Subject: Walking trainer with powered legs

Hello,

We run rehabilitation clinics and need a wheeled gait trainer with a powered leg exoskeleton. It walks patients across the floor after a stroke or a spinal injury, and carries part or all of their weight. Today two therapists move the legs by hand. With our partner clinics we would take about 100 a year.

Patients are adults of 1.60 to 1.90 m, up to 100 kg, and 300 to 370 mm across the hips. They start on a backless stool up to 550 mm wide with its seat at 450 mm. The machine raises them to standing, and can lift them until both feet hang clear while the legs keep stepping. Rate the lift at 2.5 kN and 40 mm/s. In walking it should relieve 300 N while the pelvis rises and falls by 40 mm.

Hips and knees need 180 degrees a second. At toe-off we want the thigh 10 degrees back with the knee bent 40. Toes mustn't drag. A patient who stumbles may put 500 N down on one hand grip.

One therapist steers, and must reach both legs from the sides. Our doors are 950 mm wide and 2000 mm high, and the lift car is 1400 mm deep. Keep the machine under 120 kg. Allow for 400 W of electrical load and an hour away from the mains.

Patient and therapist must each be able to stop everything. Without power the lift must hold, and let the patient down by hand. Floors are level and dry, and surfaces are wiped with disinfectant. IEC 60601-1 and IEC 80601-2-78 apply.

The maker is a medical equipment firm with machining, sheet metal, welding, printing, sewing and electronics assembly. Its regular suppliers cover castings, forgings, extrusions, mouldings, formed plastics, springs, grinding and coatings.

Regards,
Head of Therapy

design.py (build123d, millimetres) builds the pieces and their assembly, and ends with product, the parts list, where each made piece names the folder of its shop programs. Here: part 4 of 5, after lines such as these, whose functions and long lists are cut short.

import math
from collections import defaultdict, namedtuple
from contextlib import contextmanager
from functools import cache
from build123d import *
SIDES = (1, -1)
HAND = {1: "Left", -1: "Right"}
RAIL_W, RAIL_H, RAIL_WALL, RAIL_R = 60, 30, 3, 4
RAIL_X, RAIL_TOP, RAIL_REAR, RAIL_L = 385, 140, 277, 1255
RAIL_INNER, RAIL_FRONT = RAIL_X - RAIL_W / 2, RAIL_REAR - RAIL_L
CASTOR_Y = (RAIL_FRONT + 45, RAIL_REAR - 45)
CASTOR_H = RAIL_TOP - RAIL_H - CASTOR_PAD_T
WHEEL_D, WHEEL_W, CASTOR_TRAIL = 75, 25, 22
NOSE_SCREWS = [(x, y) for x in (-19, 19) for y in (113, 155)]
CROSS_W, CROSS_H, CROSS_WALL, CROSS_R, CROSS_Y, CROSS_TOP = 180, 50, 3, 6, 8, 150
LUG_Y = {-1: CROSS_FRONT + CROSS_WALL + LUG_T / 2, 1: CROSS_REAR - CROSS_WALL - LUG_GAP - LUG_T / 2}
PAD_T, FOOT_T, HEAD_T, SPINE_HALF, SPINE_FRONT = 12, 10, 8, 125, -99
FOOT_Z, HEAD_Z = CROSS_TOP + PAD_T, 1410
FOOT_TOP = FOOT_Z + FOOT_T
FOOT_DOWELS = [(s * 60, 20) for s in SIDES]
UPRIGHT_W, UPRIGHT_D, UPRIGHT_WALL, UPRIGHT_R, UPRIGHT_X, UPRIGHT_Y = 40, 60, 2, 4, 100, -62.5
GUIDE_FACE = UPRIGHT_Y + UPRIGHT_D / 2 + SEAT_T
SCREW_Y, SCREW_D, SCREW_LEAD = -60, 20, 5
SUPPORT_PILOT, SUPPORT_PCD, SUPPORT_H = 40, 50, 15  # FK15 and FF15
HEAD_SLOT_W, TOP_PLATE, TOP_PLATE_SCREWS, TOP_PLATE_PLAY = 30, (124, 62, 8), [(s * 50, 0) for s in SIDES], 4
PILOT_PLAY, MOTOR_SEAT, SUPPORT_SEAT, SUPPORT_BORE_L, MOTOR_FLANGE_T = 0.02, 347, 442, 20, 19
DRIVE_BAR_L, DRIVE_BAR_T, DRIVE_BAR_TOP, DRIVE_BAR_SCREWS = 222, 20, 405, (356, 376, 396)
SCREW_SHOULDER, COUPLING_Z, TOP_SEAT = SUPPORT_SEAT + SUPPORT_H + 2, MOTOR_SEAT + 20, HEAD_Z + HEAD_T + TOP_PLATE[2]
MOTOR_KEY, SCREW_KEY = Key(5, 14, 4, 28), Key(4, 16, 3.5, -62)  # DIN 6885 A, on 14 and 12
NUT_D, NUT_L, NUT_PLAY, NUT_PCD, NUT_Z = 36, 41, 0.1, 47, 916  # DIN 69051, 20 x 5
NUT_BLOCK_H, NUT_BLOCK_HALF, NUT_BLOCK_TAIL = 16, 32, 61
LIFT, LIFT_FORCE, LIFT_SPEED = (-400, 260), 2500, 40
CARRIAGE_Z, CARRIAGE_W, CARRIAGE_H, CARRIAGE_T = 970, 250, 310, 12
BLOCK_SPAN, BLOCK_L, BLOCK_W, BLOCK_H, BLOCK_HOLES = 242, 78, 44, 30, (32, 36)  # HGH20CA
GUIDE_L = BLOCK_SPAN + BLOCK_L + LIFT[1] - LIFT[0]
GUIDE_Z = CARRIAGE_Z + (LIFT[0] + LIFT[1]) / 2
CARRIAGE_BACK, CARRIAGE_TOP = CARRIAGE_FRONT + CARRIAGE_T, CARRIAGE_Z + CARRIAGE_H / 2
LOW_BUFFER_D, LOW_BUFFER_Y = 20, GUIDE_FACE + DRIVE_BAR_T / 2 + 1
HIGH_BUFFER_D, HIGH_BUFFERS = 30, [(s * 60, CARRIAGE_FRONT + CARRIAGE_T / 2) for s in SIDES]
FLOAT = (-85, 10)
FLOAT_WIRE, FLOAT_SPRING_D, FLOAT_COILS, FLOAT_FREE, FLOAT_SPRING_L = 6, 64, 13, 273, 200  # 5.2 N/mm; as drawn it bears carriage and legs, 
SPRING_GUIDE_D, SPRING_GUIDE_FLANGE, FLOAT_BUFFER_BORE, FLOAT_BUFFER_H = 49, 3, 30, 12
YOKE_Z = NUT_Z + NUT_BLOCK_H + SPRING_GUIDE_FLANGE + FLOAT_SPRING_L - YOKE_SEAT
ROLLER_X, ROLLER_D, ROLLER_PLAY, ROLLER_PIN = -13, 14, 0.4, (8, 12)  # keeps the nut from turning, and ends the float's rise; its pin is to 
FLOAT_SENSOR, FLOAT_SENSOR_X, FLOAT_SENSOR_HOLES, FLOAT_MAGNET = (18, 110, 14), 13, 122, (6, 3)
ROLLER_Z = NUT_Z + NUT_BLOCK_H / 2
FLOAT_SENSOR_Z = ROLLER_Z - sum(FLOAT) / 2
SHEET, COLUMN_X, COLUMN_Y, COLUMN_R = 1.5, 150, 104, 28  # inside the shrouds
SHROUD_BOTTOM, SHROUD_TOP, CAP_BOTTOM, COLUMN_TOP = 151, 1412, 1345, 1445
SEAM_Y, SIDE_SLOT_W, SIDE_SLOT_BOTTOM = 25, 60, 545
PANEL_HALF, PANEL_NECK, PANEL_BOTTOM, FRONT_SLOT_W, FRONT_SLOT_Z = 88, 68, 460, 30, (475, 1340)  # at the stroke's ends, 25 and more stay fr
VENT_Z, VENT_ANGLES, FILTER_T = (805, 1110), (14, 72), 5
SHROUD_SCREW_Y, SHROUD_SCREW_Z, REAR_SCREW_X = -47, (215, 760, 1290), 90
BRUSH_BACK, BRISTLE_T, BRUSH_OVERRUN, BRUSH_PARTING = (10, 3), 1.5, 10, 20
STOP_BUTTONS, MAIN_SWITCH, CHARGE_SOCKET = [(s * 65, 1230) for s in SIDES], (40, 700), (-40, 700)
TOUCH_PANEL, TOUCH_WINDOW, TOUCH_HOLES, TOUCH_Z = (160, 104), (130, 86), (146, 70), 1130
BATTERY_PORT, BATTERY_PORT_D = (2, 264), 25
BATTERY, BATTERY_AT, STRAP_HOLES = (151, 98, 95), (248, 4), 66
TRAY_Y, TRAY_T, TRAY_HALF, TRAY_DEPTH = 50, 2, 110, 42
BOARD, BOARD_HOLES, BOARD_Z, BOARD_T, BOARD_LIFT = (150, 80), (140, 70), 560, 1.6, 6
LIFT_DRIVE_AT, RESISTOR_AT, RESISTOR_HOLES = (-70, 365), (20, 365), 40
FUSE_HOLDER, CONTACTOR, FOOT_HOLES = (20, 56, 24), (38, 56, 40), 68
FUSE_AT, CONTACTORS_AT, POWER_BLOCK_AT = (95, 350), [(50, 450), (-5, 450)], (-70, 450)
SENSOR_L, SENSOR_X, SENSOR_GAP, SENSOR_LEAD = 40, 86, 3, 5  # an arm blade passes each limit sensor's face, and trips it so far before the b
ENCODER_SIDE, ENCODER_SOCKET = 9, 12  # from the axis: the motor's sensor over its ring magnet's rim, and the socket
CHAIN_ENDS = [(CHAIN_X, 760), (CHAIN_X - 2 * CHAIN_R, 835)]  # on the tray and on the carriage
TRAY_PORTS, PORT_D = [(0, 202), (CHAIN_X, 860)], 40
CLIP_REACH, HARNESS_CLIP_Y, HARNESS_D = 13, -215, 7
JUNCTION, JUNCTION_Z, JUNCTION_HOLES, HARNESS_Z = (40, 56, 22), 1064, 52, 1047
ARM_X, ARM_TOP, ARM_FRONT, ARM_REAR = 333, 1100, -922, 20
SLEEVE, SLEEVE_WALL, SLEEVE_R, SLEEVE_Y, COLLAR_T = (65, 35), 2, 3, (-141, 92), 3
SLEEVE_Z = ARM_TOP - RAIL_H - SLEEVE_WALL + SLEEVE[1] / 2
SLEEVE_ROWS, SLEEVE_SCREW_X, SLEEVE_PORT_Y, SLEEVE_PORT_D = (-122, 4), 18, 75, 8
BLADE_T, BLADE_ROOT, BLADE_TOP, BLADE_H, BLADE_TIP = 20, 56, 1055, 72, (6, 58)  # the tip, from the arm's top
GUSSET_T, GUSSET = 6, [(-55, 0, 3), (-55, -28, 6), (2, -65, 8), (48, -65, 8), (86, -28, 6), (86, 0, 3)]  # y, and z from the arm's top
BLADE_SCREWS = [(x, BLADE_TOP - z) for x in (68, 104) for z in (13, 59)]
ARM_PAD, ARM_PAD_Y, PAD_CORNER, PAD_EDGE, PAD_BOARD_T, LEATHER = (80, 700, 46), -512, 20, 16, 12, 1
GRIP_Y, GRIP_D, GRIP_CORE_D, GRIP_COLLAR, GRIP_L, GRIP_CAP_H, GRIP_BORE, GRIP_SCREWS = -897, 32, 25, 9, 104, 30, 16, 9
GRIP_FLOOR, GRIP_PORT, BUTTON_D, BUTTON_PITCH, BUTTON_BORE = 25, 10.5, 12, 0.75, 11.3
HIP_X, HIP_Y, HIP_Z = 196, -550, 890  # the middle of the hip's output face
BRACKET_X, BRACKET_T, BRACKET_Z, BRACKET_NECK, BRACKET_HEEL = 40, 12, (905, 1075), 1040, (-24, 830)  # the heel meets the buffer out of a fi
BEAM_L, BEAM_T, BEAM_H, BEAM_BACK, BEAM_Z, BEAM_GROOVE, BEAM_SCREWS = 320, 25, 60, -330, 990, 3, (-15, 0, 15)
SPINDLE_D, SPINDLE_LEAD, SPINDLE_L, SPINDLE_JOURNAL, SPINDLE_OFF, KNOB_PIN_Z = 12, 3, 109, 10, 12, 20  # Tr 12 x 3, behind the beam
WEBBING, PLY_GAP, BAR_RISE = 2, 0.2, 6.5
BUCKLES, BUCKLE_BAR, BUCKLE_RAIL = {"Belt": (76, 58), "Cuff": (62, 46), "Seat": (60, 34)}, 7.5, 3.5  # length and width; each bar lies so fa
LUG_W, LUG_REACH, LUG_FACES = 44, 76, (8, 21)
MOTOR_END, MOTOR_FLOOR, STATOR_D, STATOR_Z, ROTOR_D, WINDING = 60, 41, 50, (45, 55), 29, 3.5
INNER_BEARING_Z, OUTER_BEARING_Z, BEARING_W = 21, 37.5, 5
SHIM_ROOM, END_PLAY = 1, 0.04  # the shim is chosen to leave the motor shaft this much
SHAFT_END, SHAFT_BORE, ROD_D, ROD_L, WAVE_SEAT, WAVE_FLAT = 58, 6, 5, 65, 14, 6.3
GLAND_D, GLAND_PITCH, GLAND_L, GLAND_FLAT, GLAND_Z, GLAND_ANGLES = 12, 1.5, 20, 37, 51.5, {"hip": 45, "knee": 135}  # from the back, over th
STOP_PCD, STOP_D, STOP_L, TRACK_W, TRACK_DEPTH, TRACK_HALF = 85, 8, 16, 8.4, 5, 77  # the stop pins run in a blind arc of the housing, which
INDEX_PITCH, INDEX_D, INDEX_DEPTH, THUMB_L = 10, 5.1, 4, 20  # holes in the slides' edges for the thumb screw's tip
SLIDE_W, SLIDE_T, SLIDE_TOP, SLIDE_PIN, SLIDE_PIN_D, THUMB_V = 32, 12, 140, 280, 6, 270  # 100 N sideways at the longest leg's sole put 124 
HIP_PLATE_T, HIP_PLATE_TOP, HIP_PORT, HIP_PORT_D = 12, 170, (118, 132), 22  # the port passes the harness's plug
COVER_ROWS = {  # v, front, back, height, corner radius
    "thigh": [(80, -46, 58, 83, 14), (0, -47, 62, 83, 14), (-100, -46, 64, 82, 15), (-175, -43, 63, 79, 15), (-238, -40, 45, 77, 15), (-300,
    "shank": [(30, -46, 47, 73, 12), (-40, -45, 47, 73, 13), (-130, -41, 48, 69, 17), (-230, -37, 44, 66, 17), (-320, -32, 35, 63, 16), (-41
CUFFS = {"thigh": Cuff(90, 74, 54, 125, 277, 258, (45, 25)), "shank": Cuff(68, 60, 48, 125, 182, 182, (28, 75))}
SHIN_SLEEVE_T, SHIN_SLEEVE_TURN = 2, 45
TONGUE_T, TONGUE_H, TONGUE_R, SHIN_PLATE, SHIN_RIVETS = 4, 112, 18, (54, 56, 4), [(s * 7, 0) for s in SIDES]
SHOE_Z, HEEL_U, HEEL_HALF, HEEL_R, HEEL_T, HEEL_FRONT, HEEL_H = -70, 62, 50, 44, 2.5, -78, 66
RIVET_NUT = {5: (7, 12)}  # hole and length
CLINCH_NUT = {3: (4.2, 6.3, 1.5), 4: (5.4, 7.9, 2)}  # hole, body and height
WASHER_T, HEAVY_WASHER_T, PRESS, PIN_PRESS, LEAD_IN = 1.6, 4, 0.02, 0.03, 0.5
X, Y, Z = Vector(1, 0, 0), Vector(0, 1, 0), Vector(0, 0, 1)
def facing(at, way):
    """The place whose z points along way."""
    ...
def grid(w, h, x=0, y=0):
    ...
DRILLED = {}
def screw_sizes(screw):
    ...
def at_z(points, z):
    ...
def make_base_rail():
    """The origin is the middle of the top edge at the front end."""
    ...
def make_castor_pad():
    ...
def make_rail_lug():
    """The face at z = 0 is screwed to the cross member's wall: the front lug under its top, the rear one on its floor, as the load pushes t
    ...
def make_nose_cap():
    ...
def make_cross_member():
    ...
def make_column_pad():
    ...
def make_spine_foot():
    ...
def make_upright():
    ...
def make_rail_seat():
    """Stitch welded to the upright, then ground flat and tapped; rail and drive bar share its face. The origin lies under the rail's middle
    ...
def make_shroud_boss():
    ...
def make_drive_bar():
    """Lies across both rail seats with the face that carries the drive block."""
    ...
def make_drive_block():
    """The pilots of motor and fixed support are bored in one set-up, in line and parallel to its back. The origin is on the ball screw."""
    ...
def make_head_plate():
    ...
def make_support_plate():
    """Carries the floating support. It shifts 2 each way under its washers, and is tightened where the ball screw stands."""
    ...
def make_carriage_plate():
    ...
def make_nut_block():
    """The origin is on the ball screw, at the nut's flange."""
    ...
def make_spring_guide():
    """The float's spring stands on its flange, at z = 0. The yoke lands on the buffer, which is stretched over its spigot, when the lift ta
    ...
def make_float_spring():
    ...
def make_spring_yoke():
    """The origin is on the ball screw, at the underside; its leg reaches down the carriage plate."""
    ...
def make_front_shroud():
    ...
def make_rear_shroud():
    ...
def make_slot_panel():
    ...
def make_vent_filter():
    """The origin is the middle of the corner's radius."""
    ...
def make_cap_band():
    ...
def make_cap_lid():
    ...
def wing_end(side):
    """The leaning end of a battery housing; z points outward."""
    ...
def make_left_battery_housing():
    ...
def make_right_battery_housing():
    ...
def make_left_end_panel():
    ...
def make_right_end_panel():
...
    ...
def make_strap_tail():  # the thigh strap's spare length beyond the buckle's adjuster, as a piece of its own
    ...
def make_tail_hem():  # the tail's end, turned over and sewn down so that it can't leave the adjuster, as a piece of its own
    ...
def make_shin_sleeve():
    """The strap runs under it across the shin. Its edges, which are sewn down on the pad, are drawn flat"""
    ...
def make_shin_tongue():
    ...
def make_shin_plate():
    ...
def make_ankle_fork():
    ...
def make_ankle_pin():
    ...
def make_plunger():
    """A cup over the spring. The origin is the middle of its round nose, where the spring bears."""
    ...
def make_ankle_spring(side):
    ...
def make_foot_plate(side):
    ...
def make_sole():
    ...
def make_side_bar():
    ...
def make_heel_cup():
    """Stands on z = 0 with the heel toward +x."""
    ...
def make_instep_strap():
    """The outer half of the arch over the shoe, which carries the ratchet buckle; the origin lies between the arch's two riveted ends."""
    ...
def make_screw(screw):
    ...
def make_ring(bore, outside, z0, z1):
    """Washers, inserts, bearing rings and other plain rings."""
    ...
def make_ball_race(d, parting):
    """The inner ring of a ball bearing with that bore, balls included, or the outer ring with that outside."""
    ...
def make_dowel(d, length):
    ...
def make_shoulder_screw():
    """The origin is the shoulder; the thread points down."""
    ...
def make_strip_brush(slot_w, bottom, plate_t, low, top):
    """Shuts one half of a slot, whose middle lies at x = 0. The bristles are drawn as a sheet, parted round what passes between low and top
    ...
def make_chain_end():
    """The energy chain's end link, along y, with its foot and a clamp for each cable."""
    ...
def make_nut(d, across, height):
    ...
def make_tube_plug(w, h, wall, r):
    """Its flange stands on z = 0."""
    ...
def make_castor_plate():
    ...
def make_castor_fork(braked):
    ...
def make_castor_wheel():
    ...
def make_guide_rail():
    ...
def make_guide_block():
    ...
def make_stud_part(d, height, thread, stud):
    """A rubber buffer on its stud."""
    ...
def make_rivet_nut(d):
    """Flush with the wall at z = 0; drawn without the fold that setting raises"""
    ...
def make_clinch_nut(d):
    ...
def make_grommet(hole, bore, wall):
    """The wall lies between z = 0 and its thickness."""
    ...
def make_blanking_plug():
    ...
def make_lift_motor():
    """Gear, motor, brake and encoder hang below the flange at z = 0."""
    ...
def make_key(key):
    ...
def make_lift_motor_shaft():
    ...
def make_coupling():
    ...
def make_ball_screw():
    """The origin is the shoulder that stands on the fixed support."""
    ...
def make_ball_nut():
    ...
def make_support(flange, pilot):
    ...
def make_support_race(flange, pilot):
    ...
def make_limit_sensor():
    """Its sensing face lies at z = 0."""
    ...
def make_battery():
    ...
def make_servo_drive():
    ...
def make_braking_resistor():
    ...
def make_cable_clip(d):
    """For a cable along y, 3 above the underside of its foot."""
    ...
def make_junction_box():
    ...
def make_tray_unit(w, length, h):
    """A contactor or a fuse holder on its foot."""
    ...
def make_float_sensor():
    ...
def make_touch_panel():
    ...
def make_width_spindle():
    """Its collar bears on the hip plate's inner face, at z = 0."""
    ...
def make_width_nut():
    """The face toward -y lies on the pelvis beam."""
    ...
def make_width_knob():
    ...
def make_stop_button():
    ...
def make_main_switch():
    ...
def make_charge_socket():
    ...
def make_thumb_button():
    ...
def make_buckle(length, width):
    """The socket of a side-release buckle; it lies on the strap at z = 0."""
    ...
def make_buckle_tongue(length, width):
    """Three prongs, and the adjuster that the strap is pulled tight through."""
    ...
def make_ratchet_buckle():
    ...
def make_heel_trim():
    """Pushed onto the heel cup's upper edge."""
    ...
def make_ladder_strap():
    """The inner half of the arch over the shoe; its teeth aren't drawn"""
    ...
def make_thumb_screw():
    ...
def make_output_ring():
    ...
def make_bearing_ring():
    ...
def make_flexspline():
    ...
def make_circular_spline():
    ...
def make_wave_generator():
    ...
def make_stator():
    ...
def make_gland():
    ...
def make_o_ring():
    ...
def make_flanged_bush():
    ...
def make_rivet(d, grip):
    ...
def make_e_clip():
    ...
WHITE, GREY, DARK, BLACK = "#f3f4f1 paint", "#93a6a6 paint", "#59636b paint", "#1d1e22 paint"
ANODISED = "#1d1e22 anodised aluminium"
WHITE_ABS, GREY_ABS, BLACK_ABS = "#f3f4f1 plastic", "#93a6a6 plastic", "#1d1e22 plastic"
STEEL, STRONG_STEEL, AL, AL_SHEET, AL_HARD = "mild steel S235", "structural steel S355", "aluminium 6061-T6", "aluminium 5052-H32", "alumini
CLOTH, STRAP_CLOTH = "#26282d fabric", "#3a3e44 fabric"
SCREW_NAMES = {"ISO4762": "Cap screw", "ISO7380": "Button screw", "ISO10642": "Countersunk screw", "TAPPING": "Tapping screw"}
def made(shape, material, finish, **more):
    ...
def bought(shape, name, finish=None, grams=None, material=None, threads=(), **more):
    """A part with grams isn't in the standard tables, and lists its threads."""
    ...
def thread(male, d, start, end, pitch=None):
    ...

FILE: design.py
def catalogue():
    gear, crossed = "strain wave reducer, component set size 20, 120:1, 52 N m", "crossed roller output bearing 14 x 70 x 20, sealed"
    motor, lift_motor = "frameless brushless motor 50 x 10, 24 V 150 W, 0.4 N m", "servo motor 24 V 200 W with 5:1 planetary gearbox, encoder and power-off brake"
    screw, fixed, floating = "ball screw 20 x 5 with flange nut and safety nut", "fixed screw support FK15", "floating screw support FF15"
    spindle, ratchet = "lead screw Tr 12 x 3 with collar, journal and bronze block nut", "ratchet buckle with 20 mm ladder strap"
    low, high = BRACKET_HEEL[1] + LIFT[0] - DRIVE_BAR_TOP, round(HEAD_Z - CARRIAGE_TOP - LIFT[1])
    brush, chain = "self-adhesive strip brush, black nylon bristles {} high", "energy chain 16 x 20 inside, least radius 75, 620 long, with two end links that clamp the cables"
    pieces = {
        "Base rail": made(make_base_rail(), STRONG_STEEL, WHITE),
        "Castor pad": made(make_castor_pad(), STEEL, WHITE),
        "Rail lug": made(make_rail_lug(), STRONG_STEEL, WHITE),
        "Nose cap": made(make_nose_cap(), "ABS", WHITE_ABS),
        "Cross member": made(make_cross_member(), STEEL, DARK),
        "Column pad": made(make_column_pad(), STEEL, DARK),
        "Spine foot": made(make_spine_foot(), STEEL, BLACK),
        "Upright": made(make_upright(), STRONG_STEEL, BLACK),
        "Rail seat": made(make_rail_seat(), STRONG_STEEL, BLACK),
        "Shroud boss": made(make_shroud_boss(), STEEL, BLACK),
        "Drive bar": made(make_drive_bar(), AL, ANODISED),
        "Drive block": made(make_drive_block(), AL, ANODISED),
        "Support plate": made(make_support_plate(), AL, ANODISED),
        "Head plate": made(make_head_plate(), STEEL, BLACK),
        "Carriage plate": made(make_carriage_plate(), AL, ANODISED),
        "Nut block": made(make_nut_block(), AL, ANODISED),
        "Spring guide": made(make_spring_guide(), "acetal (POM)", WHITE_ABS),
        "Float spring": made(make_float_spring(), "spring steel", "blackened steel"),
        "Spring yoke": made(make_spring_yoke(), AL, ANODISED),
        "Front shroud": made(make_front_shroud(), AL_SHEET, WHITE),
        "Rear shroud": made(make_rear_shroud(), AL_SHEET, WHITE),
        "Slot panel": made(make_slot_panel(), AL_SHEET, GREY),
        "Vent filter": made(make_vent_filter(), "felt", "#141416 felt"),
        "Cap band": made(make_cap_band(), AL_SHEET, GREY),
        "Cap lid": made(make_cap_lid(), AL_SHEET, GREY),
        "Left battery housing": made(make_left_battery_housing(), AL_SHEET, WHITE),
        "Right battery housing": made(make_right_battery_housing(), AL_SHEET, WHITE),
        "Left end panel": made(make_left_end_panel(), "PETG", GREY_ABS),
        "Right end panel": made(make_right_end_panel(), "PETG", GREY_ABS),
        "Battery strap": made(make_battery_strap(), AL_SHEET, "aluminium"),
        "Electronics tray": made(make_electronics_tray(), AL_SHEET, "aluminium"),
        "Main board": made(make_main_board(), "FR4", "#1c6b3a plastic"),
        "Arm blade": made(make_arm_blade(), STRONG_STEEL, WHITE),
        "Arm gusset": made(make_arm_gusset(), STRONG_STEEL, WHITE),
        "Arm sleeve": made(make_arm_sleeve(), STRONG_STEEL, WHITE),
        "Sleeve doubler": made(make_sleeve_doubler(), STRONG_STEEL, WHITE),
        "Arm nut bar": made(make_arm_nut_bar(), AL, "aluminium"),
        "Sleeve collar": made(make_sleeve_collar(), "ABS", "#555a62 plastic"),
        "Arm beam": made(make_arm_beam(), AL, WHITE),
        "Pad board": made(make_pad_board(), "plywood", "plywood"),
        "Pad foam": made(make_pad_foam(), "foam", "#dcd8c0 foam"),
        "Pad cover": made(make_pad_cover(), "leather", "#dedbc6 leather"),  # imitation leather
        "Grip core": made(make_grip_core(), AL, ANODISED),
        "Grip sleeve": made(make_grip_sleeve(), "rubber EPDM", "black rubber"),
        "Grip cap": made(make_grip_cap(), AL, "#8d9298 anodised aluminium"),
        "Pelvis bracket": made(make_pelvis_bracket(), AL, ANODISED),
        "Pelvis beam": made(make_pelvis_beam(), AL, ANODISED),
        "Width slide": made(make_width_slide(), AL, ANODISED),
        "Depth slide": made(make_depth_slide(), AL, ANODISED),
        "Back plate": made(make_back_plate(), AL, ANODISED),
        "Waist belt": made(make_waist_belt(), "fabric", CLOTH),  # belt, back pad, cuff pads, liners and tongues are foam sewn into cloth
        "Belt strap": made(make_belt_strap(), "fabric", "#e8d414 fabric"),
        "Belt flap": made(make_belt_flap(), "fabric", CLOTH),
        "Belt loop": made(make_belt_loop(), "fabric", CLOTH),
        "Belt binding": made(make_belt_binding(), "fabric", STRAP_CLOTH),
        "Seat strap": made(make_seat_strap(), "fabric", STRAP_CLOTH),
        "Seat pad": made(make_seat_pad(), "fabric", CLOTH),
        "Harness eye": made(make_harness_eye(), AL, ANODISED),
        "Belt clamp": made(make_belt_clamp(), AL, ANODISED),
        "Back pad": made(make_back_pad(), "fabric", CLOTH),
        "Left hip cover": made(make_left_hip_cover(), "ABS", WHITE),
        "Right hip cover": made(make_right_hip_cover(), "ABS", WHITE),
        "Hip cover back": made(make_hip_cover_back(), "ABS", WHITE_ABS),
        "Joint housing": made(make_joint_housing(), AL_HARD, ANODISED),
        "Motor housing": made(make_motor_housing(), AL, ANODISED),
        "Motor shaft": made(make_motor_shaft(), "stainless steel 303", "stainless steel"),
        "Output plug": made(make_output_plug(), "stainless steel 303", "stainless steel"),
        "End cap": made(make_end_cap(), AL, ANODISED),
        "Encoder board": made(make_encoder_board(), "FR4", "#1c6b3a plastic"),
        "Link": made(make_link(), AL_HARD, ANODISED),
        "Guide plate": made(make_guide_plate(), AL, ANODISED),
        "Thigh slide": made(make_thigh_slide(), AL_HARD, ANODISED),
        "Shank slide": made(make_shank_slide(), AL_HARD, ANODISED),
        "Strap keeper": made(make_strap_keeper(), "stainless steel 304", "stainless steel"),
        "Strap tail": made(make_strap_tail(), "fabric", STRAP_CLOTH),
        "Tail hem": made(make_tail_hem(), "fabric", STRAP_CLOTH),
        "Shin sleeve": made(make_shin_sleeve(), "fabric", CLOTH),
        "Shin tongue": made(make_shin_tongue(), "fabric", CLOTH),
        "Shin plate": made(make_shin_plate(), "ABS", "#33373d plastic"),
        "Ankle fork": made(make_ankle_fork(), AL_HARD, ANODISED),
        "Ankle pin": made(make_ankle_pin(), "stainless steel 303", "stainless steel"),
        "Plunger": made(make_plunger(), "brass C360", "brass"),
        "Sole": made(make_sole(), "rubber NR", "black rubber"),
        "Side bar": made(make_side_bar(), AL, ANODISED),
        "Heel cup": made(make_heel_cup(), AL_SHEET, BLACK),
        "Instep strap": made(make_instep_strap(), "leather", "#4a5056 leather"),

        "Rail plug": bought(make_tube_plug(RAIL_W, RAIL_H, RAIL_WALL, RAIL_R), "ribbed tube plug 60 x 30", WHITE_ABS, 8, "HDPE"),
        "Arm plug": bought(make_tube_plug(RAIL_W, RAIL_H, RAIL_WALL, RAIL_R), "ribbed tube plug 60 x 30, grey", "#62666f plastic", 8, "HDPE"),
        "Sleeve plug": bought(make_tube_plug(*SLEEVE, SLEEVE_WALL, SLEEVE_R), "ribbed tube plug 65 x 35", WHITE_ABS, 10, "HDPE"),
        "Guide rail": bought(make_guide_rail(), f"profile rail HGR20, {GUIDE_L} long", "steel", 2160, "steel"),
        "Guide block": bought(make_guide_block(), "ball guide block HGH20CA", "steel", 300, "steel"),
        "End buffer": bought(make_stud_part(LOW_BUFFER_D, low, 6, 8), f"polyurethane buffer {LOW_BUFFER_D} x {low} with M6 stud, 90 Shore A, 4 kN", "black rubber", 16, threads=[thread(True, 6, 0, -8)]),
        "Top buffer": bought(make_stud_part(HIGH_BUFFER_D, high, 6, 8), f"polyurethane buffer {HIGH_BUFFER_D} x {high} with M6 stud, 90 Shore A, 4 kN", "black rubber", 30, threads=[thread(True, 6, 0, -8)]),
        "Float buffer": bought(make_ring(FLOAT_BUFFER_BORE, SPRING_GUIDE_D - 4, 0, FLOAT_BUFFER_H), "cellular polyurethane buffer ring 45 x 30 x 12", "black rubber", 8),
        "Float roller": bought(make_ring(ROLLER_PIN[0] + 0.06, ROLLER_D, 0.2, ROLLER_PIN[1] - 0.3), "acetal roller 8 x 14 x 11.5", WHITE_ABS, 2, "acetal (POM)"),
        "Roller pin": bought(make_shoulder_screw(), "shoulder screw ISO 7379, 8 x 12, M6", "steel", 12, "steel", [thread(True, 6, 0, -11)]),
        "Front brush": bought(make_strip_brush(FRONT_SLOT_W, FRONT_SLOT_Z[0], BRACKET_T, BRACKET_Z[0], HARNESS_Z), brush.format(18), BLACK_ABS, 45, "PA6", flexible=True),
        "Side brush": bought(make_strip_brush(SIDE_SLOT_W, SIDE_SLOT_BOTTOM, BLADE_T, BLADE_TOP - BLADE_H, BLADE_TOP), brush.format(33), BLACK_ABS, 55, "PA6", flexible=True),
        "Fixed chain end": bought(make_chain_end(), chain, BLACK_ABS, 100, "PA6"),
        "Moving chain end": bought(make_chain_end(), chain, BLACK_ABS, 100, "PA6"),
        "Float sensor": bought(make_float_sensor(), "contactless magnetic linear position sensor 100 mm, 24 V, CANopen", BLACK_ABS, 55),
        "Float magnet": bought(make_dowel(*FLOAT_MAGNET), "MAGNET 6x3"),
        "Motor key": bought(make_key(MOTOR_KEY), "parallel key DIN 6885 A 5 x 5 x 14", "steel", 2.5, "steel"),
        "Screw key": bought(make_key(SCREW_KEY), "parallel key DIN 6885 A 4 x 4 x 16", "steel", 2, "steel"),
        "Width spindle": bought(make_width_spindle(), spindle, "steel", 100, "steel"),
        "Width nut": bought(make_width_nut(), spindle, "bronze", 80, "phosphor bronze"),
        "Width knob": bought(make_width_knob(), "star knob 44, bore 10, cross drilled", BLACK_ABS, 22, "PA6"),
        "Knob pin": bought(make_ring(1.8, 3.04, -10, 10), "spring pin ISO 8752, 3 x 20", "blackened steel", 0.7, "steel"),
        "Hip grommet": bought(make_grommet(HIP_PORT_D, 8, HIP_PLATE_T), "split rubber grommet 22 x 8", "black rubber", 6, "rubber EPDM"),
        "Blanking plug": bought(make_blanking_plug(), "snap-in blanking plug 16", GREY_ABS, 1, "HDPE"),
        "Battery grommet": bought(make_grommet(BATTERY_PORT_D, 20, SHEET), "rubber grommet 25 x 20", "black rubber", 2, "rubber EPDM"),
        "Tray grommet": bought(make_grommet(PORT_D, 35, TRAY_T), "rubber grommet 40 x 35", "black rubber", 3, "rubber EPDM"),
        "Sleeve grommet": bought(make_grommet(SLEEVE_PORT_D, 4.5, SLEEVE_WALL), "rubber grommet 8 x 4.5", "black rubber", 1, "rubber EPDM"),
        "Grip grommet": bought(make_grommet(SLEEVE_PORT_D, 4.5, RAIL_WALL), "rubber grommet 8 x 4.5 for a 3 mm wall", "black rubber", 1, "rubber EPDM"),
        "Lift motor": bought(make_lift_motor(), lift_motor, BLACK, 2100),
        "Lift motor shaft": bought(make_lift_motor_shaft(), lift_motor, "steel", 100, "steel"),
        "Coupling": bought(make_coupling(), "fail-safe jaw coupling 32 x 40, 12 N m, clamping hubs with keyways, bores 14 and 12", "aluminium", 70),
        "Ball screw": bought(make_ball_screw(), screw, "steel", 2360, "steel", [thread(True, 15, -48, -35, 1)]),
        "Ball nut": bought(make_ball_nut(), screw, "steel", 430, "steel"),
        "Fixed support": bought(make_support(SUPPORT_H, 17), fixed, "blackened steel", 300, "steel"),
        "Fixed support race": bought(make_support_race(SUPPORT_H, 17), fixed, "steel", 90, "steel"),
        "Floating support": bought(make_support(9, 8), floating, "blackened steel", 170, "steel"),
        "Floating support race": bought(make_support_race(9, 8), floating, "steel", 40, "steel"),
        "Lock nut": bought(make_nut(15, 22, 9), "bearing lock nut M15 x 1", "blackened steel", 17, "steel", [thread(False, 15, 0, 9, 1)]),
        "Limit sensor": bought(make_limit_sensor(), "inductive proximity switch M12 x 1, 24 V, flush, 6 mm on all metals, break contact", "chrome", 30, threads=[thread(True, 12, 0, SENSOR_L, 1)]),
        "Sensor nut": bought(make_nut(12, 18, 6), "ISO4035 M12x1"),
        "Battery": bought(make_battery(), "LiFePO4 battery 12.8 V 20 Ah, 60 A, 120 A for 10 s, with protection and thermistor", "#22324d plastic", 2300),
        "Servo drive": bought(make_servo_drive(), "servo drive 24 V, 12 A continuous, 30 A peak, CANopen, two-channel safe torque off, limit inputs, brake output", "#b8860b paint", 70),
        "Braking resistor": bought(make_braking_resistor(), "braking resistor 4.7 ohm 25 W, aluminium clad", "#c8a84a paint", 16),
        "Junction box": bought(make_junction_box(), "plug-in distribution block 24 V 60 A, CAN and both stop loops, two slow 25 A fuses, 7 keyed sockets", BLACK_ABS, 60),
        "Power block": bought(make_junction_box(), "two-pole distribution block 24 V 100 A, slow fuses of 40 and 15 A", BLACK_ABS, 70),
        "Fuse holder": bought(make_tray_unit(*FUSE_HOLDER), "covered fuse holder 32 V with a 60 A MIDI fuse and a 7.5 A branch", BLACK_ABS, 40),
        "Contactor": bought(make_tray_unit(*CONTACTOR), "DC contactor 80 A, breaks 400 A, 24 V 5 W coil, mirror contact", BLACK_ABS, 190),
        "Touch panel": bought(make_touch_panel(), "touch panel 5 inch with buzzer, 24 V 4 W, CANopen", BLACK_ABS, 280),
        "Harness clip": bought(make_cable_clip(HARNESS_D), "P-clip for 7 mm cable", BLACK_ABS, 2, "PA6"),
        "Stop button": bought(make_stop_button(), "emergency stop button 22 mm, latching, two break contacts 24 V 3 A", "#d0201a plastic", 45, threads=[thread(True, 22, 0, -12, 1)]),
        "Stop button nut": bought(make_nut(22, 27, 5), "panel nut M22 x 1", BLACK_ABS, 2, threads=[thread(False, 22, 0, 5, 1)]),
        "Main switch": bought(make_main_switch(), "SWITCH rocker", BLACK_ABS),
        "Charge socket": bought(make_charge_socket(), "JACK 5.5x2.1"),
        "Socket nut": bought(make_nut(8, 13, 4), "ISO4035 M8x1"),
        "Thumb button": bought(make_thumb_button(), "latching push button M12 x 0.75, two break contacts 24 V 1 A", BLACK_ABS, 6, threads=[thread(True, BUTTON_D, 0, -10, BUTTON_PITCH)]),
        "Instep buckle": bought(make_ratchet_buckle(), ratchet, "#70777d plastic", 14, "PA6"),
        "Ladder strap": bought(make_ladder_strap(), ratchet, "#4a5056 plastic", 8, "TPU"),
        "Heel trim": bought(make_heel_trim(), "rubber edge trim for 2.5 mm sheet, 290 long", "black rubber", 8, "rubber EPDM"),
        "Thumb screw": bought(make_thumb_screw(), "knurled thumb screw DIN 464 M5x20", "blackened steel", 20, "steel", [thread(True, 5, 0, -THUMB_L)]),
        "Output ring": bought(make_output_ring(), crossed, "steel", 115, "steel"),
        "Bearing ring": bought(make_bearing_ring(), crossed, "steel", 250, "steel"),
        "Flexspline": bought(make_flexspline(), gear, "steel", 60, "steel"),
        "Circular spline": bought(make_circular_spline(), gear, "steel", 95, "steel"),
        "Wave generator": bought(make_wave_generator(), gear, "steel", 80, "steel"),
        "Stator": bought(make_stator(), motor, "copper", 85, "steel"),
        "Rotor": bought(make_ring(12.04, ROTOR_D, *STATOR_Z), motor, "steel", 38, "steel"),
        # The ring has the motor's 14 poles, which cancel on the axis, where the joint's sensor reads the disc.
        "Ring magnet": bought(make_ring(10.04, 2 * ENCODER_SIDE, STATOR_Z[1] + 1, SHAFT_END), "encoder ring magnet 18 x 10 x 2, 14 poles on its face", "chrome", 2.6, "steel"),
        "Disc magnet": bought(make_dowel(ROD_D, 2), "encoder disc magnet 5 x 2, magnetised across", "chrome", 0.3, "steel"),
        "Bearing shim": bought(make_ring(17, 20.8, 0, SHIM_ROOM - END_PLAY), "ground shim ring 17 x 21, 0.8 to 1.1 thick in steps of 0.02", "steel", 0.8, "steel"),
        "Motor gland": bought(make_gland(), "EMC cable gland M12 x 1.5 for 3.5 to 7 mm, with strain relief, IP68", "blackened steel", 12, "brass C360", [thread(True, GLAND_D, 0, -5, GLAND_PITCH)]),
        "Rotor spacer": bought(make_ring(12.1, 14.5, OUTER_BEARING_Z + BEARING_W, STATOR_Z[0]), "spacer ring 12 x 14.5 x 2.5", "steel", 1, "steel"),
        "Encoder rod": bought(make_dowel(ROD_D, ROD_L), f"ISO2338 {ROD_D}x{ROD_L}"),
        "Housing O-ring": bought(make_o_ring(), "ORING 67x1.5", material="rubber NBR"),
        "6800 inner ring": bought(make_ball_race(10, 12.9), "BEARING 6800"),
        "6800 outer ring": bought(make_ball_race(19, 12.9), "BEARING 6800"),
        "6801 inner ring": bought(make_ball_race(12, 14.9), "BEARING 6801"),
        "6801 outer ring": bought(make_ball_race(21, 14.9), "BEARING 6801"),
        "Stop pin": bought(make_dowel(STOP_D, STOP_L), "hardened dowel pin ISO 8734, 8 m6 x 16", "steel", 6, "steel"),
        "Slide pin": bought(make_dowel(SLIDE_PIN_D, 18), "ISO2338 6x18"),
        "Foot dowel": bought(make_dowel(8, 20), "ISO2338 8x20"),
        "Ankle bush": bought(make_flanged_bush(), "flanged plain bush 10 x 12 x 5, steel-backed PTFE", "steel", 2, "steel"),
        "Rivet": bought(make_rivet(4, HEEL_T + WEBBING), "RIVET 4x4.5"),
        "Shin rivet": bought(make_rivet(4, SHIN_PLATE[2] + SHIN_SLEEVE_T + WEBBING), "RIVET 4x8"),
        "E-clip": bought(make_e_clip(), "DIN6799 8"),
        "Washer M8": bought(make_ring(8.4, 16, 0, WASHER_T), "ISO7089 M8"),
        "Heavy washer M8": bought(make_ring(8.4, 21, 0, HEAVY_WASHER_T), "heavy washer DIN 7349, 8.4", "zinc steel", 9, "steel"),
        "Insert M3": bought(make_ring(3, 4, -5, 0), "INSERT M3x5"),
        "Insert M4": bought(make_ring(4, 5, -6, 0), "INSERT M4x6"),
        "Board standoff": bought(make_ring(3, 4.2, 0, TRAY_T + BOARD_LIFT), "STANDOFF M3x8"),
    }
    for kind, name, finish, grams, material in (("Belt", "side-release buckle 50 mm, an adjuster in each half, 2 kN", BLACK_ABS, 35, "acetal (POM)"),
                                                ("Cuff", "side-release buckle 38 mm, an adjuster in each half, 1.1 kN", BLACK_ABS, 20, "acetal (POM)"),
                                                ("Seat", "quick-release harness buckle 25 mm, an adjuster bar in each half, 9 kN", ANODISED, 35, AL_HARD)):
        pieces[f"{kind} buckle"] = bought(make_buckle(*BUCKLES[kind]), name, finish, 0.6 * grams, material)
        pieces[f"{kind} buckle tongue"] = bought(make_buckle_tongue(*BUCKLES[kind]), name, finish, 0.4 * grams, material)
    for d, (_, length) in RIVET_NUT.items():
        pieces[f"Rivet nut M{d}"] = bought(make_rivet_nut(d), f"blind rivet nut M{d}, flush head", "zinc steel", 1.7, "steel", [thread(False, d, -4, -length)])
    for d in CLINCH_NUT:
        pieces[f"Clinch nut M{d}"] = bought(make_clinch_nut(d), f"CLINCH M{d}")
    for kind, name in (("Castor", "swivel castor 75 mm, 80 kg"), ("Braked castor", "swivel castor 75 mm with brake, 80 kg")):
        pieces[f"{kind} plate"] = bought(make_castor_plate(), name, "zinc steel", 170, "steel")
        pieces[f"{kind} fork"] = bought(make_castor_fork(kind != "Castor"), name, BLACK, 190, "steel")
        pieces[f"{kind} wheel"] = bought(make_castor_wheel(), name, "#9fb2b0 plastic", 110, "PA6")
    for limb in CUFFS:
        pieces[f"{limb.title()} cuff shell"] = made(make_cuff_shell(limb), AL, ANODISED)
        pieces[f"{limb.title()} cuff pad"] = made(make_cuff_pad(limb), "fabric", CLOTH)
        pieces[f"{limb.title()} cuff liner"] = made(make_cuff_liner(limb), "fabric", CLOTH)
        pieces[f"{limb.title()} cuff binding"] = made(make_cuff_binding(limb), "fabric", STRAP_CLOTH)
        pieces[f"{limb.title()} cuff strap"] = made(make_cuff_strap(limb), "fabric", STRAP_CLOTH)
    for side, hand in HAND.items():
        pieces[f"{hand} hip plate"] = made(make_hip_plate(side), AL, ANODISED)
        pieces[f"{hand} knee lip"] = made(make_knee_lip(side), "rubber NBR", WHITE_ABS)
        pieces[f"{hand} foot plate"] = made(make_foot_plate(side), AL_SHEET, BLACK)
        pieces[f"{hand} ankle spring"] = made(make_ankle_spring(side), "spring steel", "blackened steel")
        for limb in COVER_ROWS:
            pieces[f"{hand} {limb} cover"] = made(make_leg_cover(limb, side), "ABS", WHITE_ABS)
            for row, level in enumerate(("upper", "lower")):
                pieces[f"{hand} {level} {limb} bridge"] = made(make_cover_bridge(limb, row, side), "ABS", BLACK_ABS)
    for name, piece in pieces.items():
        if "bought" not in piece.entry:
            piece.entry["folder"] = name.lower().replace(" ", "_")
    return pieces


# ======================================================================== assembly
Copy = namedtuple("Copy", "name piece place body")


def point(place, p):
    return (place * Pos(*p)).position


def toward(place, way):
    return point(place, tuple(way)) - place.position


def rounded(v):
    return [round(c, 4) + 0 for c in v]


class Works:
    """Gathers the copies, their bodies and joins, and the order in which they go together."""

    def __init__(self, pieces):
        self.pieces, self.places, self.bodies = pieces, defaultdict(list), defaultdict(list, frame=[])
        self.order, self.joins, self.joints, self.stops, self.couples, self.drives, self.springs, self.followers, self.cables, self.wheels, self.bends = ([] for _ in range(11))
        self.steps, self.named = self.order, {}

    def copy(self, piece, place, body="frame"):
        self.places[piece].append(place)
        copy = Copy(f"{piece}-{len(self.places[piece])}", piece, place, body)
        self.bodies[body].append(copy.name)
        return copy

    def step(self, names, way=None, travel=None, **more):
        self.steps.append({"put": names, **({"from": rounded(way), "travel": travel} if way else {}), **more})

    def put(self, piece, place, body="frame", way=None, travel=80, join=None, **more):
        """One copy, coming from way; join is (how, the copies that it is joined to)."""
        return self.put_all(piece, [place], body, way, travel, join, **more)[0]

    def put_all(self, piece, places, body, way, travel=80, join=None, **more):
        copies = [self.copy(piece, place, body) for place in places]
        self.step([c.name for c in copies], way, travel, **more)
        if join:
            self.joins += [[c.name, other.name, join[0]] for c in copies for other in join[1:]]
        return copies

    def put_unit(self, parts, place, way, travel=80):
        """The parts of a bought unit, each (piece, body) or (piece, body, place within the unit)."""
        copies = [self.copy(part[0], place * part[2] if part[2:] else place, part[1]) for part in parts]
        self.step([c.name for c in copies], way, travel)
        return copies

    def join(self, how, a, b):
        self.joins.append([a.name, b.name, how])

    @contextmanager
    def group(self, name, way=None, travel=80, **more):
        outer, self.steps = self.steps, []
        yield
        outer.append({"group": name, "steps": self.steps})
        self.steps = outer
        self.step(["@" + name], way, travel, **more)

    def screws(self, screw, points, way, body, washer=False, aside=None):
        """Screws whose heads bear at points; way is the way that they go in, aside where they are brought from."""
        standard, size = screw.split()
        name = f"{SCREW_NAMES[standard]} {size}"
        self.pieces.setdefault(name, bought(make_screw(screw), screw))
        if washer:
            self.put_all("Washer M8", [facing(p, -way) for p in points], body, -way, 10)
        places, length = [facing(p - way * WASHER_T * washer, -way) for p in points], screw_sizes(screw)[2] + 25
        return self.put_all(name, places, body, None, path=[rounded(-way * length), rounded(aside)]) if aside else self.put_all(name, places, body, -way, length)

    def fasten(self, copy, *rows, screw=None, aside=None):
        """The screws for the clearance holes of a copy: all rows, or those given."""
        holes = [r for r in DRILLED[id(self.pieces[copy.piece].shape)].holes if r.screw]
        for r in [holes[k] for k in rows] or holes:
            seats = [point(copy.place, p + r.way * (r.recess[1] if r.recess else 0)) for p in r.points]
            self.screws(screw or r.screw, seats, toward(copy.place, r.way), copy.body, aside=aside)

    def fill(self, copy, d, piece, how, first_row=0):
        """A piece in each plain hole of that diameter."""
        for r in [r for r in DRILLED[id(self.pieces[copy.piece].shape)].holes if r.d == d and not r.screw][first_row:]:
            way = -toward(copy.place, r.way)
            self.put_all(piece, [facing(point(copy.place, p), way) for p in r.points], copy.body, way, 20, (how, copy))

    def inserts(self, copy):
        self.fill(copy, 4, "Insert M3", "press")  # inserts, here and in the nose caps, are melted in

    def rivet_nuts(self, copy, d):
        self.fill(copy, RIVET_NUT[d][0], f"Rivet nut M{d}", "crimp")

    def buckle(self, kind, place, *straps):
        """Both halves, shut, and then the straps, each (piece, place, join): the first is threaded through the socket, the last through the tongue."""
        body = straps[0][2][1].body
        socket, tongue = self.put_unit([(f"{kind} buckle", body), (f"{kind} buckle tongue", body)], place, toward(place, Z), 30)
        straps = [self.put(piece, at, body, join=join, in_place="threaded") for piece, at, join in straps]
        self.join("tie", straps[0], socket)
        self.join("tie", straps[-1], tongue)
        return straps[-1]

    def joint(self, name, kind, on, moves, at, axis, span=None, **more):
        self.joints.append({"name": name, "type": kind, "on": on, "moves": moves, "at": rounded(at), "axis": rounded(axis), **({"range": list(span)} if span else {}), **more})

    def ends(self, joint, span, *pairs):
        self.stops += [{"joint": joint, "at": at, "between": [a.name, b.name]} for at, (a, b) in zip(span, pairs)]

    def cable(self, d, *corners, finish="black rubber"):
        """Straight runs and bends through corners (body, point)."""
        points, through = [Vector(c[1]) for c in corners], []
        for k, (body, _) in enumerate(corners):
            p, before, after = points[k], points[k] - points[max(k - 1, 0)], points[min(k + 1, len(points) - 1)] - points[k]
            if 0 < k < len(points) - 1:
                share = [run.length / (1.05 if end else 2.05) for run, end in ((before, k == 1), (after, k == len(points) - 2))]
                reach = min(*share, 7 * d * math.tan(math.radians(before.get_angle(after)) / 2) + d)
                through += [[body, rounded(p + run.normalized() * (s * reach)), rounded(run.normalized())] for s, run in ((-1, before), (1, after))]
            else:
                through.append([body, rounded(p), rounded((before + after).normalized())])
        self.cables.append({"d": d, "finish": finish, "through": through})

def build_base(w):
    with w.group("cross member"):
        cross = w.put("Cross member", Pos(0, 0, 0))
        pad = w.put("Column pad", Pos(0, 0, CROSS_TOP), way=Z, join=("weld", cross))  # MAG fillet welds, as all on steel
        w.rivet_nuts(cross, 5)
    for s, hand in HAND.items():
        x = s * RAIL_X
        with w.group(f"{hand} rail", X * s, 120):
            rail = w.put("Base rail", Pos(x, RAIL_FRONT, RAIL_TOP))
            w.put_all("Castor pad", [Pos(x, y, CASTOR_H) for y in CASTOR_Y], "frame", -Z, 30, ("weld", rail))
            lugs = [Pos(s * RAIL_INNER, LUG_Y[k], CROSS_TOP - CROSS_H / 2 - k * (CROSS_H / 2 - CROSS_WALL)) * Rot(90 + k * 90, 0, 90 + s * 90) for k in SIDES]
            w.put_all("Rail lug", lugs, "frame", X * -s, 30, ("weld", rail))
            with w.group(f"{hand} nose", Z, 60):
                nose = w.put("Nose cap", rail.place)
                w.put_all("Insert M4", [rail.place * facing(at, -Z) for at in at_z(NOSE_SCREWS, 0)], "frame", -Z, 40, ("press", nose))
            w.fasten(rail)
            w.put("Rail plug", Pos(x, RAIL_REAR, RAIL_TOP - RAIL_H / 2) * Rot(-90, 0, 0), way=Y, travel=30, join=("press", rail))  # plugs grip by ribs that aren't drawn
            for end, kind, y, turn in (("front", "Castor", CASTOR_Y[0], 180), ("rear", "Braked castor", CASTOR_Y[1], 0)):
                name, place, hub = f"{hand.lower()} {end}", Pos(x, y, CASTOR_H) * Rot(0, 0, turn), Pos(0, CASTOR_TRAIL, WHEEL_D / 2 - CASTOR_H) * Rot(0, 90, 0)
                plate, _, wheel = w.put_unit([(f"{kind} plate", "frame"), (f"{kind} fork", f"{name} fork"), (f"{kind} wheel", f"{name} wheel", hub)], place, -Z, 30)
                w.fasten(plate)
                w.joint(f"{name} swivel", "hinge", "frame", f"{name} fork", point(place, (0, 0, -14)), Z)
                w.joint(f"{name} wheel", "hinge", f"{name} fork", f"{name} wheel", wheel.place.position, X)
                w.wheels.append([f"{name} wheel", wheel.name])
    w.fasten(cross)
    w.put_all("Foot dowel", [Pos(x, y, FOOT_Z - 11) for x, y in FOOT_DOWELS], "frame", Z, 30, ("press", pad))


def build_lift(w):
    on_screw = lambda z: Pos(0, SCREW_Y, z)
    on_carriage = lambda x, z: Plane((x, CARRIAGE_BACK, z), X, Y).location
    with w.group("spine", Z):
        foot = w.put("Spine foot", Pos(0, 0, FOOT_Z))
        uprights = w.put_all("Upright", [Pos(s * UPRIGHT_X, UPRIGHT_Y, FOOT_TOP) for s in SIDES], "frame", Z, 30, ("weld", foot))
        w.put("Head plate", Pos(0, 0, HEAD_Z), way=Z, join=("weld", *uprights))
        for s, upright in zip(SIDES, uprights):
            w.put("Rail seat", Pos(s * UPRIGHT_X, GUIDE_FACE, GUIDE_Z), "frame", Y, 160, ("weld", upright))
            w.put_all("Shroud boss", [facing((s * (UPRIGHT_X + UPRIGHT_W / 2), SHROUD_SCREW_Y, z), X * s) for z in SHROUD_SCREW_Z], "frame", X * s, 50, ("weld", upright))
    w.fasten(foot)
    for rail in w.put_all("Guide rail", [Pos(s * UPRIGHT_X, GUIDE_FACE, GUIDE_Z) for s in SIDES], "frame", Y, 160):
        w.fasten(rail)
    for k in SIDES:  # the blocks run on from the rails' lower ends
        z = CARRIAGE_Z + k * BLOCK_SPAN / 2
        w.put_all("Guide block", [Pos(s * UPRIGHT_X, GUIDE_FACE, z) for s in SIDES], "carriage", None, path=[[0, 0, MOTOR_SEAT - z], [0, 160, 0]])
    bar = w.put("Drive bar", Pos(0, 0, 0), way=Y, travel=160)
    w.fasten(bar, 0)
    with w.group("lift drive", path=[[0, 0, 12], [0, -160, 0]]):  # built and run on the bench
        case, shaft = w.put_unit([("Lift motor", "frame"), ("Lift motor shaft", "lift screw")], on_screw(MOTOR_SEAT), None)
        w.put("Motor key", shaft.place, "lift screw", -X, 20)
        coupling = w.put("Coupling", on_screw(COUPLING_Z), "lift screw", Z, 40, ("clamp", shaft))
        w.fasten(w.put("Drive block", on_screw(0), way=Z, travel=100))
        with w.group("ball screw", Z, 100):
            screw, nut = w.put_unit([("Ball screw", "lift screw", Pos(0, 0, SCREW_SHOULDER)), ("Ball nut", "lift nut", Pos(0, 0, NUT_Z))], on_screw(0), None)
            block = w.put("Nut block", on_screw(NUT_Z), "lift nut", Z, 550)
            w.fasten(nut)
            w.put("Float magnet", block.place * facing((FLOAT_SENSOR_X, NUT_BLOCK_TAIL, NUT_BLOCK_H / 2), -Y), "lift nut", Y, 20, ("glue", block))
            guide = w.put("Spring guide", on_screw(NUT_Z + NUT_BLOCK_H + SPRING_GUIDE_FLANGE), "lift nut", Z, 550)
            landing = w.put("Float buffer", guide.place * Pos(0, 0, FLOAT_SPRING_L + FLOAT[0] - FLOAT_BUFFER_H), "lift nut", Z, 550, ("press", guide))
            spring = w.put("Float spring", guide.place, "lift nut", Z, 550)
            yoke = w.put("Spring yoke", on_screw(YOKE_Z), "carriage", Z, 450)
            fixed, _ = w.put_unit([("Fixed support", "frame"), ("Fixed support race", "lift screw")], on_screw(SUPPORT_SEAT), -Z, 90)
            w.put("Lock nut", on_screw(SCREW_SHOULDER - 45), "lift screw", -Z, 50)
            w.put("Screw key", screw.place, "lift screw", -X, 20)
        w.fasten(fixed)
        w.join("clamp", coupling, screw)
        w.fasten(coupling)
    w.fasten(bar, 1)
    w.put("Support plate", on_screw(HEAD_Z + HEAD_T), way=Z, travel=50)
    floating, race = w.put_unit([("Floating support", "frame"), ("Floating support race", "lift screw")], on_screw(TOP_SEAT), Z, 50)
    w.join("press", race, screw)
    w.fasten(floating)
    washers = w.put_all("Heavy washer M8", [on_screw(TOP_SEAT) * Pos(*at) for at in TOP_PLATE_SCREWS], "frame", Z, 20)
    w.screws("ISO4762 M8x20", [washer.place.position + Z * HEAVY_WASHER_T for washer in washers], -Z, "frame")
    low = w.put_all("End buffer", [Pos(s * BRACKET_X, LOW_BUFFER_Y, DRIVE_BAR_TOP) for s in SIDES], "frame", Z, 60)
    high = w.put_all("Top buffer", [facing(at, -Z) for at in at_z(HIGH_BUFFERS, HEAD_Z)], "frame", -Z, 30)
    with w.group("carriage", Y, 460):
        plate = w.put("Carriage plate", Pos(0, 0, 0), "carriage")
        brackets = w.named["brackets"] = w.put_all("Pelvis bracket", [Pos(s * BRACKET_X, 0, 0) for s in SIDES], "carriage", -Y, 30)
        w.fasten(plate, 2)
    w.fasten(plate, 0, 1)
    roller = w.put("Float roller", facing((ROLLER_X, SCREW_Y + NUT_BLOCK_TAIL, ROLLER_Z), Y), "lift nut", Y, 40)
    w.put("Roller pin", roller.place, "lift nut", Y, 50)
    for piece, at in (("Junction box", (0, JUNCTION_Z)), ("Moving chain end", CHAIN_ENDS[1]), ("Float sensor", (FLOAT_SENSOR_X, FLOAT_SENSOR_Z))):
        w.fasten(w.put(piece, on_carriage(*at), "carriage", Y, 120))
    w.joint("lift", "slide", "frame", "lift nut", (0, SCREW_Y, NUT_Z), Z, LIFT)
    w.joint("float", "slide", "lift nut", "carriage", (0, GUIDE_FACE, CARRIAGE_Z), Z, FLOAT, holds_by="load", after={"lift": 100})
    w.ends("float", FLOAT, (yoke, landing), (plate, roller))
    w.springs.append({"copy": spring.name, "from": ["lift nut", rounded(spring.place.position)], "to": ["carriage", rounded(point(spring.place, (0, 0, FLOAT_SPRING_L)))]})
    w.joint("lift screw", "hinge", "frame", "lift screw", (0, SCREW_Y, SUPPORT_SEAT), Z)
    w.ends("lift", LIFT, (brackets[0], low[0]), (plate, high[0]))
    w.couples.append({"follows": "lift screw", "drive": "lift", "ratio": -360 / SCREW_LEAD, "between": [screw.name, nut.name], "unit": True})
    w.drives.append({"joint": "lift", "by": [case.name, shaft.name], "rated": LIFT_FORCE, "peak": 6000, "speed": LIFT_SPEED, "brake": True})


def build_arm_frames(w):
    doublers = []
    for s, hand in HAND.items():
        with w.group(f"{hand} arm frame", Y, 160):
            sleeve = w.put("Arm sleeve", Pos(s * ARM_X, 0, SLEEVE_Z), "carriage")
            doublers.append(w.put_all("Sleeve doubler", [sleeve.place * Pos(0, y, -SLEEVE[1] / 2) for y in SLEEVE_ROWS], "carriage", -Z, 30, ("weld", sleeve)))
            gusset = w.put("Arm gusset", Pos(s * (ARM_X - (SLEEVE[0] + GUSSET_T) / 2), 0, ARM_TOP), "carriage", X * -s, 30, ("weld", sleeve))
            w.named["blade", s] = w.put("Arm blade", Pos(0, CARRIAGE_BACK + BLADE_T / 2, 0) * Rot(0, 0, 90 - s * 90), "carriage", X * -s, 30, ("weld", gusset))
            w.put("Sleeve grommet", Pos(s * ARM_X, SLEEVE_PORT_Y, SLEEVE_Z - SLEEVE[1] / 2), "carriage", -Z, 20, ("snap", sleeve))
            w.put("Sleeve plug", Pos(s * ARM_X, SLEEVE_Y[1], SLEEVE_Z) * Rot(-90, 0, 0), "carriage", Y, 30, ("press", sleeve))
            w.put("Sleeve collar", Pos(s * ARM_X, SLEEVE_Y[0], ARM_TOP - RAIL_H / 2) * Rot(90, 0, 0), "carriage", -Y, 20, ("glue", sleeve))
        w.screws("ISO4762 M8x30", [Vector(s * x, CARRIAGE_BACK + BLADE_T, z) for x, z in BLADE_SCREWS], -Y, "carriage")
    return doublers


def build_arms(w, doublers):
    for (s, hand), pair in zip(HAND.items(), doublers):
        on_beam = lambda y, z=0: Pos(s * ARM_X, y, ARM_TOP + z)
        with w.group(f"{hand} arm", -Y, 200):
            beam = w.put("Arm beam", on_beam(0), "carriage")
            w.put("Arm nut bar", on_beam(0, RAIL_WALL - RAIL_H), "carriage", Y, 170, ("glue", beam))
            w.put("Grip grommet", on_beam(GRIP_Y, -RAIL_WALL), "carriage", Z, 20, ("snap", beam))
            with w.group(f"{hand} pad", Z, 30):
                board = w.put("Pad board", on_beam(ARM_PAD_Y), "carriage")
                w.put("Pad foam", board.place, "carriage", Z, 30, ("glue", board))
                w.put("Pad cover", board.place, "carriage", Z, 60, ("glue", board))
            with w.group(f"{hand} grip", Z, 60):
                core = w.put("Grip core", on_beam(GRIP_Y), "carriage")
                w.put("Grip sleeve", on_beam(GRIP_Y, GRIP_COLLAR), "carriage", Z, 110, ("glue", core))
                w.put("Grip cap", on_beam(GRIP_Y, GRIP_L), "carriage", Z, 30, ("press", core))
                w.put("Thumb button", on_beam(GRIP_Y, GRIP_L + GRIP_CAP_H), "carriage", Z, 30)
            w.fasten(beam)
            w.put("Arm plug", on_beam(ARM_FRONT, -RAIL_H / 2) * Rot(90, 0, 0), "carriage", -Y, 30, ("press", beam))
        for doubler in pair:
            w.fasten(doubler)


def build_electrics(w):
    on_tray = lambda x, z, lift=0: Plane((x, TRAY_Y + TRAY_T + lift, z), -X, Y).location
    with w.group("tray", Y, 100):
        tray = w.put("Electronics tray", Pos(0, 0, 0))
        w.put_all("Board standoff", [on_tray(x, z, -TRAY_T) for x, z in grid(*BOARD_HOLES, y=BOARD_Z)], "frame", -Y, 20, ("press", tray))
        for d, (hole, *_) in CLINCH_NUT.items():
            w.fill(tray, hole, f"Clinch nut M{d}", "press", first_row=-1)
        w.put_all("Tray grommet", [on_tray(*at, -TRAY_T) for at in TRAY_PORTS], "frame", Y, 20, ("snap", tray))
        w.fasten(w.put("Main board", on_tray(0, BOARD_Z, BOARD_LIFT), way=Y))
        w.fasten(w.put("Servo drive", on_tray(*LIFT_DRIVE_AT), way=Y))
        w.fasten(w.put("Braking resistor", on_tray(*RESISTOR_AT), way=Y))
        for piece, at in (("Fuse holder", FUSE_AT), ("Power block", POWER_BLOCK_AT), *(("Contactor", at) for at in CONTACTORS_AT)):
            w.fasten(w.put(piece, on_tray(*at), way=Y))
        on_sensors = lambda y: [Plane((x, y, z), Z, Y).location for x, z in limit_sensors()]
        w.put_all("Limit sensor", on_sensors(CARRIAGE_BACK + BLADE_T + SENSOR_GAP), "frame", Y)
        w.put_all("Sensor nut", on_sensors(TRAY_Y + TRAY_T), "frame", Y)
        w.put_all("Sensor nut", on_sensors(TRAY_Y - 6), "frame", -Y)
        w.fasten(w.put("Fixed chain end", Plane((CHAIN_ENDS[0][0], TRAY_Y, CHAIN_ENDS[0][1]), -X, -Y).location, way=-Y))
    w.fasten(tray)


def build_covers(w):
    side_brushes = lambda k: [Pos(s * (COLUMN_X - BRUSH_BACK[1] / 2), SEAM_Y, 0) * Rot(0, 0, 90 * k) for s in SIDES]
    with w.group("front shroud", -Y, 400):
        front = w.put("Front shroud", Pos(0, 0, 0))
        panel = w.put("Slot panel", Pos(0, -COLUMN_Y, 0), way=Y, travel=150, join=("glue", front))
        for s, bracket in zip(SIDES, w.named["brackets"]):
            for turn in (0, 180):
                brush = w.put("Front brush", Pos(s * BRACKET_X, SHEET - COLUMN_Y + BRUSH_BACK[1] / 2, 0) * Rot(0, 0, turn), way=Y, travel=150, join=("glue", panel))
                w.bends.append([brush.name, bracket.name])
        corners = [Pos(s * (COLUMN_X - COLUMN_R), COLUMN_R - COLUMN_Y, VENT_Z[0] - 10) * Rot(0, 0, 45 * s - 45) for s in SIDES]
        w.put_all("Vent filter", corners, "frame", Y, 150, ("glue", front))
        for s in SIDES:
            w.put("Battery grommet", facing((s * COLUMN_X, *BATTERY_PORT), X * s), "frame", X * s, 20, ("snap", front))
    w.fasten(front)
    w.pieces["Button screw M4x8"].entry["finish"] = WHITE
    brushes = w.put_all("Side brush", side_brushes(-1), "frame", None, join=("glue", front), path=[[0, -12, 0], [0, 0, 920]])
    with w.group("column cap", Z, 120):
        band = w.put("Cap band", Pos(0, 0, CAP_BOTTOM))
        lid = w.put("Cap lid", Pos(0, 0, COLUMN_TOP - SHEET), way=Z, travel=20, join=("weld", band))  # TIG, as all on aluminium
        w.put("Blanking plug", Pos(0, SCREW_Y, COLUMN_TOP), way=Z, travel=20, join=("snap", lid))
    with w.group("rear shroud", Y, 200):
        rear = w.put("Rear shroud", Pos(0, 0, 0))
        on_back = lambda x, z, depth=0: Plane((x, COLUMN_Y + SHEET - depth, z), X, Y).location
        brushes += w.put_all("Side brush", side_brushes(1), "frame", -Y, 60, ("glue", rear))
        w.put_all("Stop button", [on_back(*at) for at in STOP_BUTTONS], "frame", Y, 60)
        w.put_all("Stop button nut", [on_back(*at, SHEET + 5) for at in STOP_BUTTONS], "frame", -Y, 90)
        w.put("Main switch", on_back(*MAIN_SWITCH), way=Y, travel=30, join=("snap", rear))
        w.put("Charge socket", on_back(*CHARGE_SOCKET), way=Y, travel=30)
        w.put("Socket nut", on_back(*CHARGE_SOCKET, SHEET + 4), way=-Y, travel=90)
        w.put("Touch panel", on_back(0, TOUCH_Z), way=Y, travel=40)
        w.fasten(rear, 1)
    w.fasten(rear, 0)
    w.bends += [[brush.name, w.named["blade", s].name] for brush, s in zip(brushes, 2 * SIDES)]


def build_batteries(w):
    for s, hand in HAND.items():
        place = Pos(s * BATTERY_AT[0], BATTERY_AT[1], CROSS_TOP) * Rot(0, 0, 90 - s * 90)
        w.put("Battery", place, way=Z, travel=120)
        w.fasten(w.put("Battery strap", place, way=Z, travel=120))
        with w.group(f"{hand} battery housing", Z, 200):
            housing = w.put(f"{hand} battery housing", Pos(0, 0, 0))
            end = wing_end(s)
            w.put(f"{hand} end panel", Plane(end.origin, -end.x_dir, -end.z_dir).location, way=X * s, travel=30, join=("glue", housing))
        w.fasten(housing)


def spindle_place(side):
    """On the hip plate's inner face; z points outward and y backward."""
    return Plane((side * (HIP_X + LUG_FACES[1]), BEAM_BACK + SPINDLE_OFF, BEAM_Z), Z * -side, X * side).location
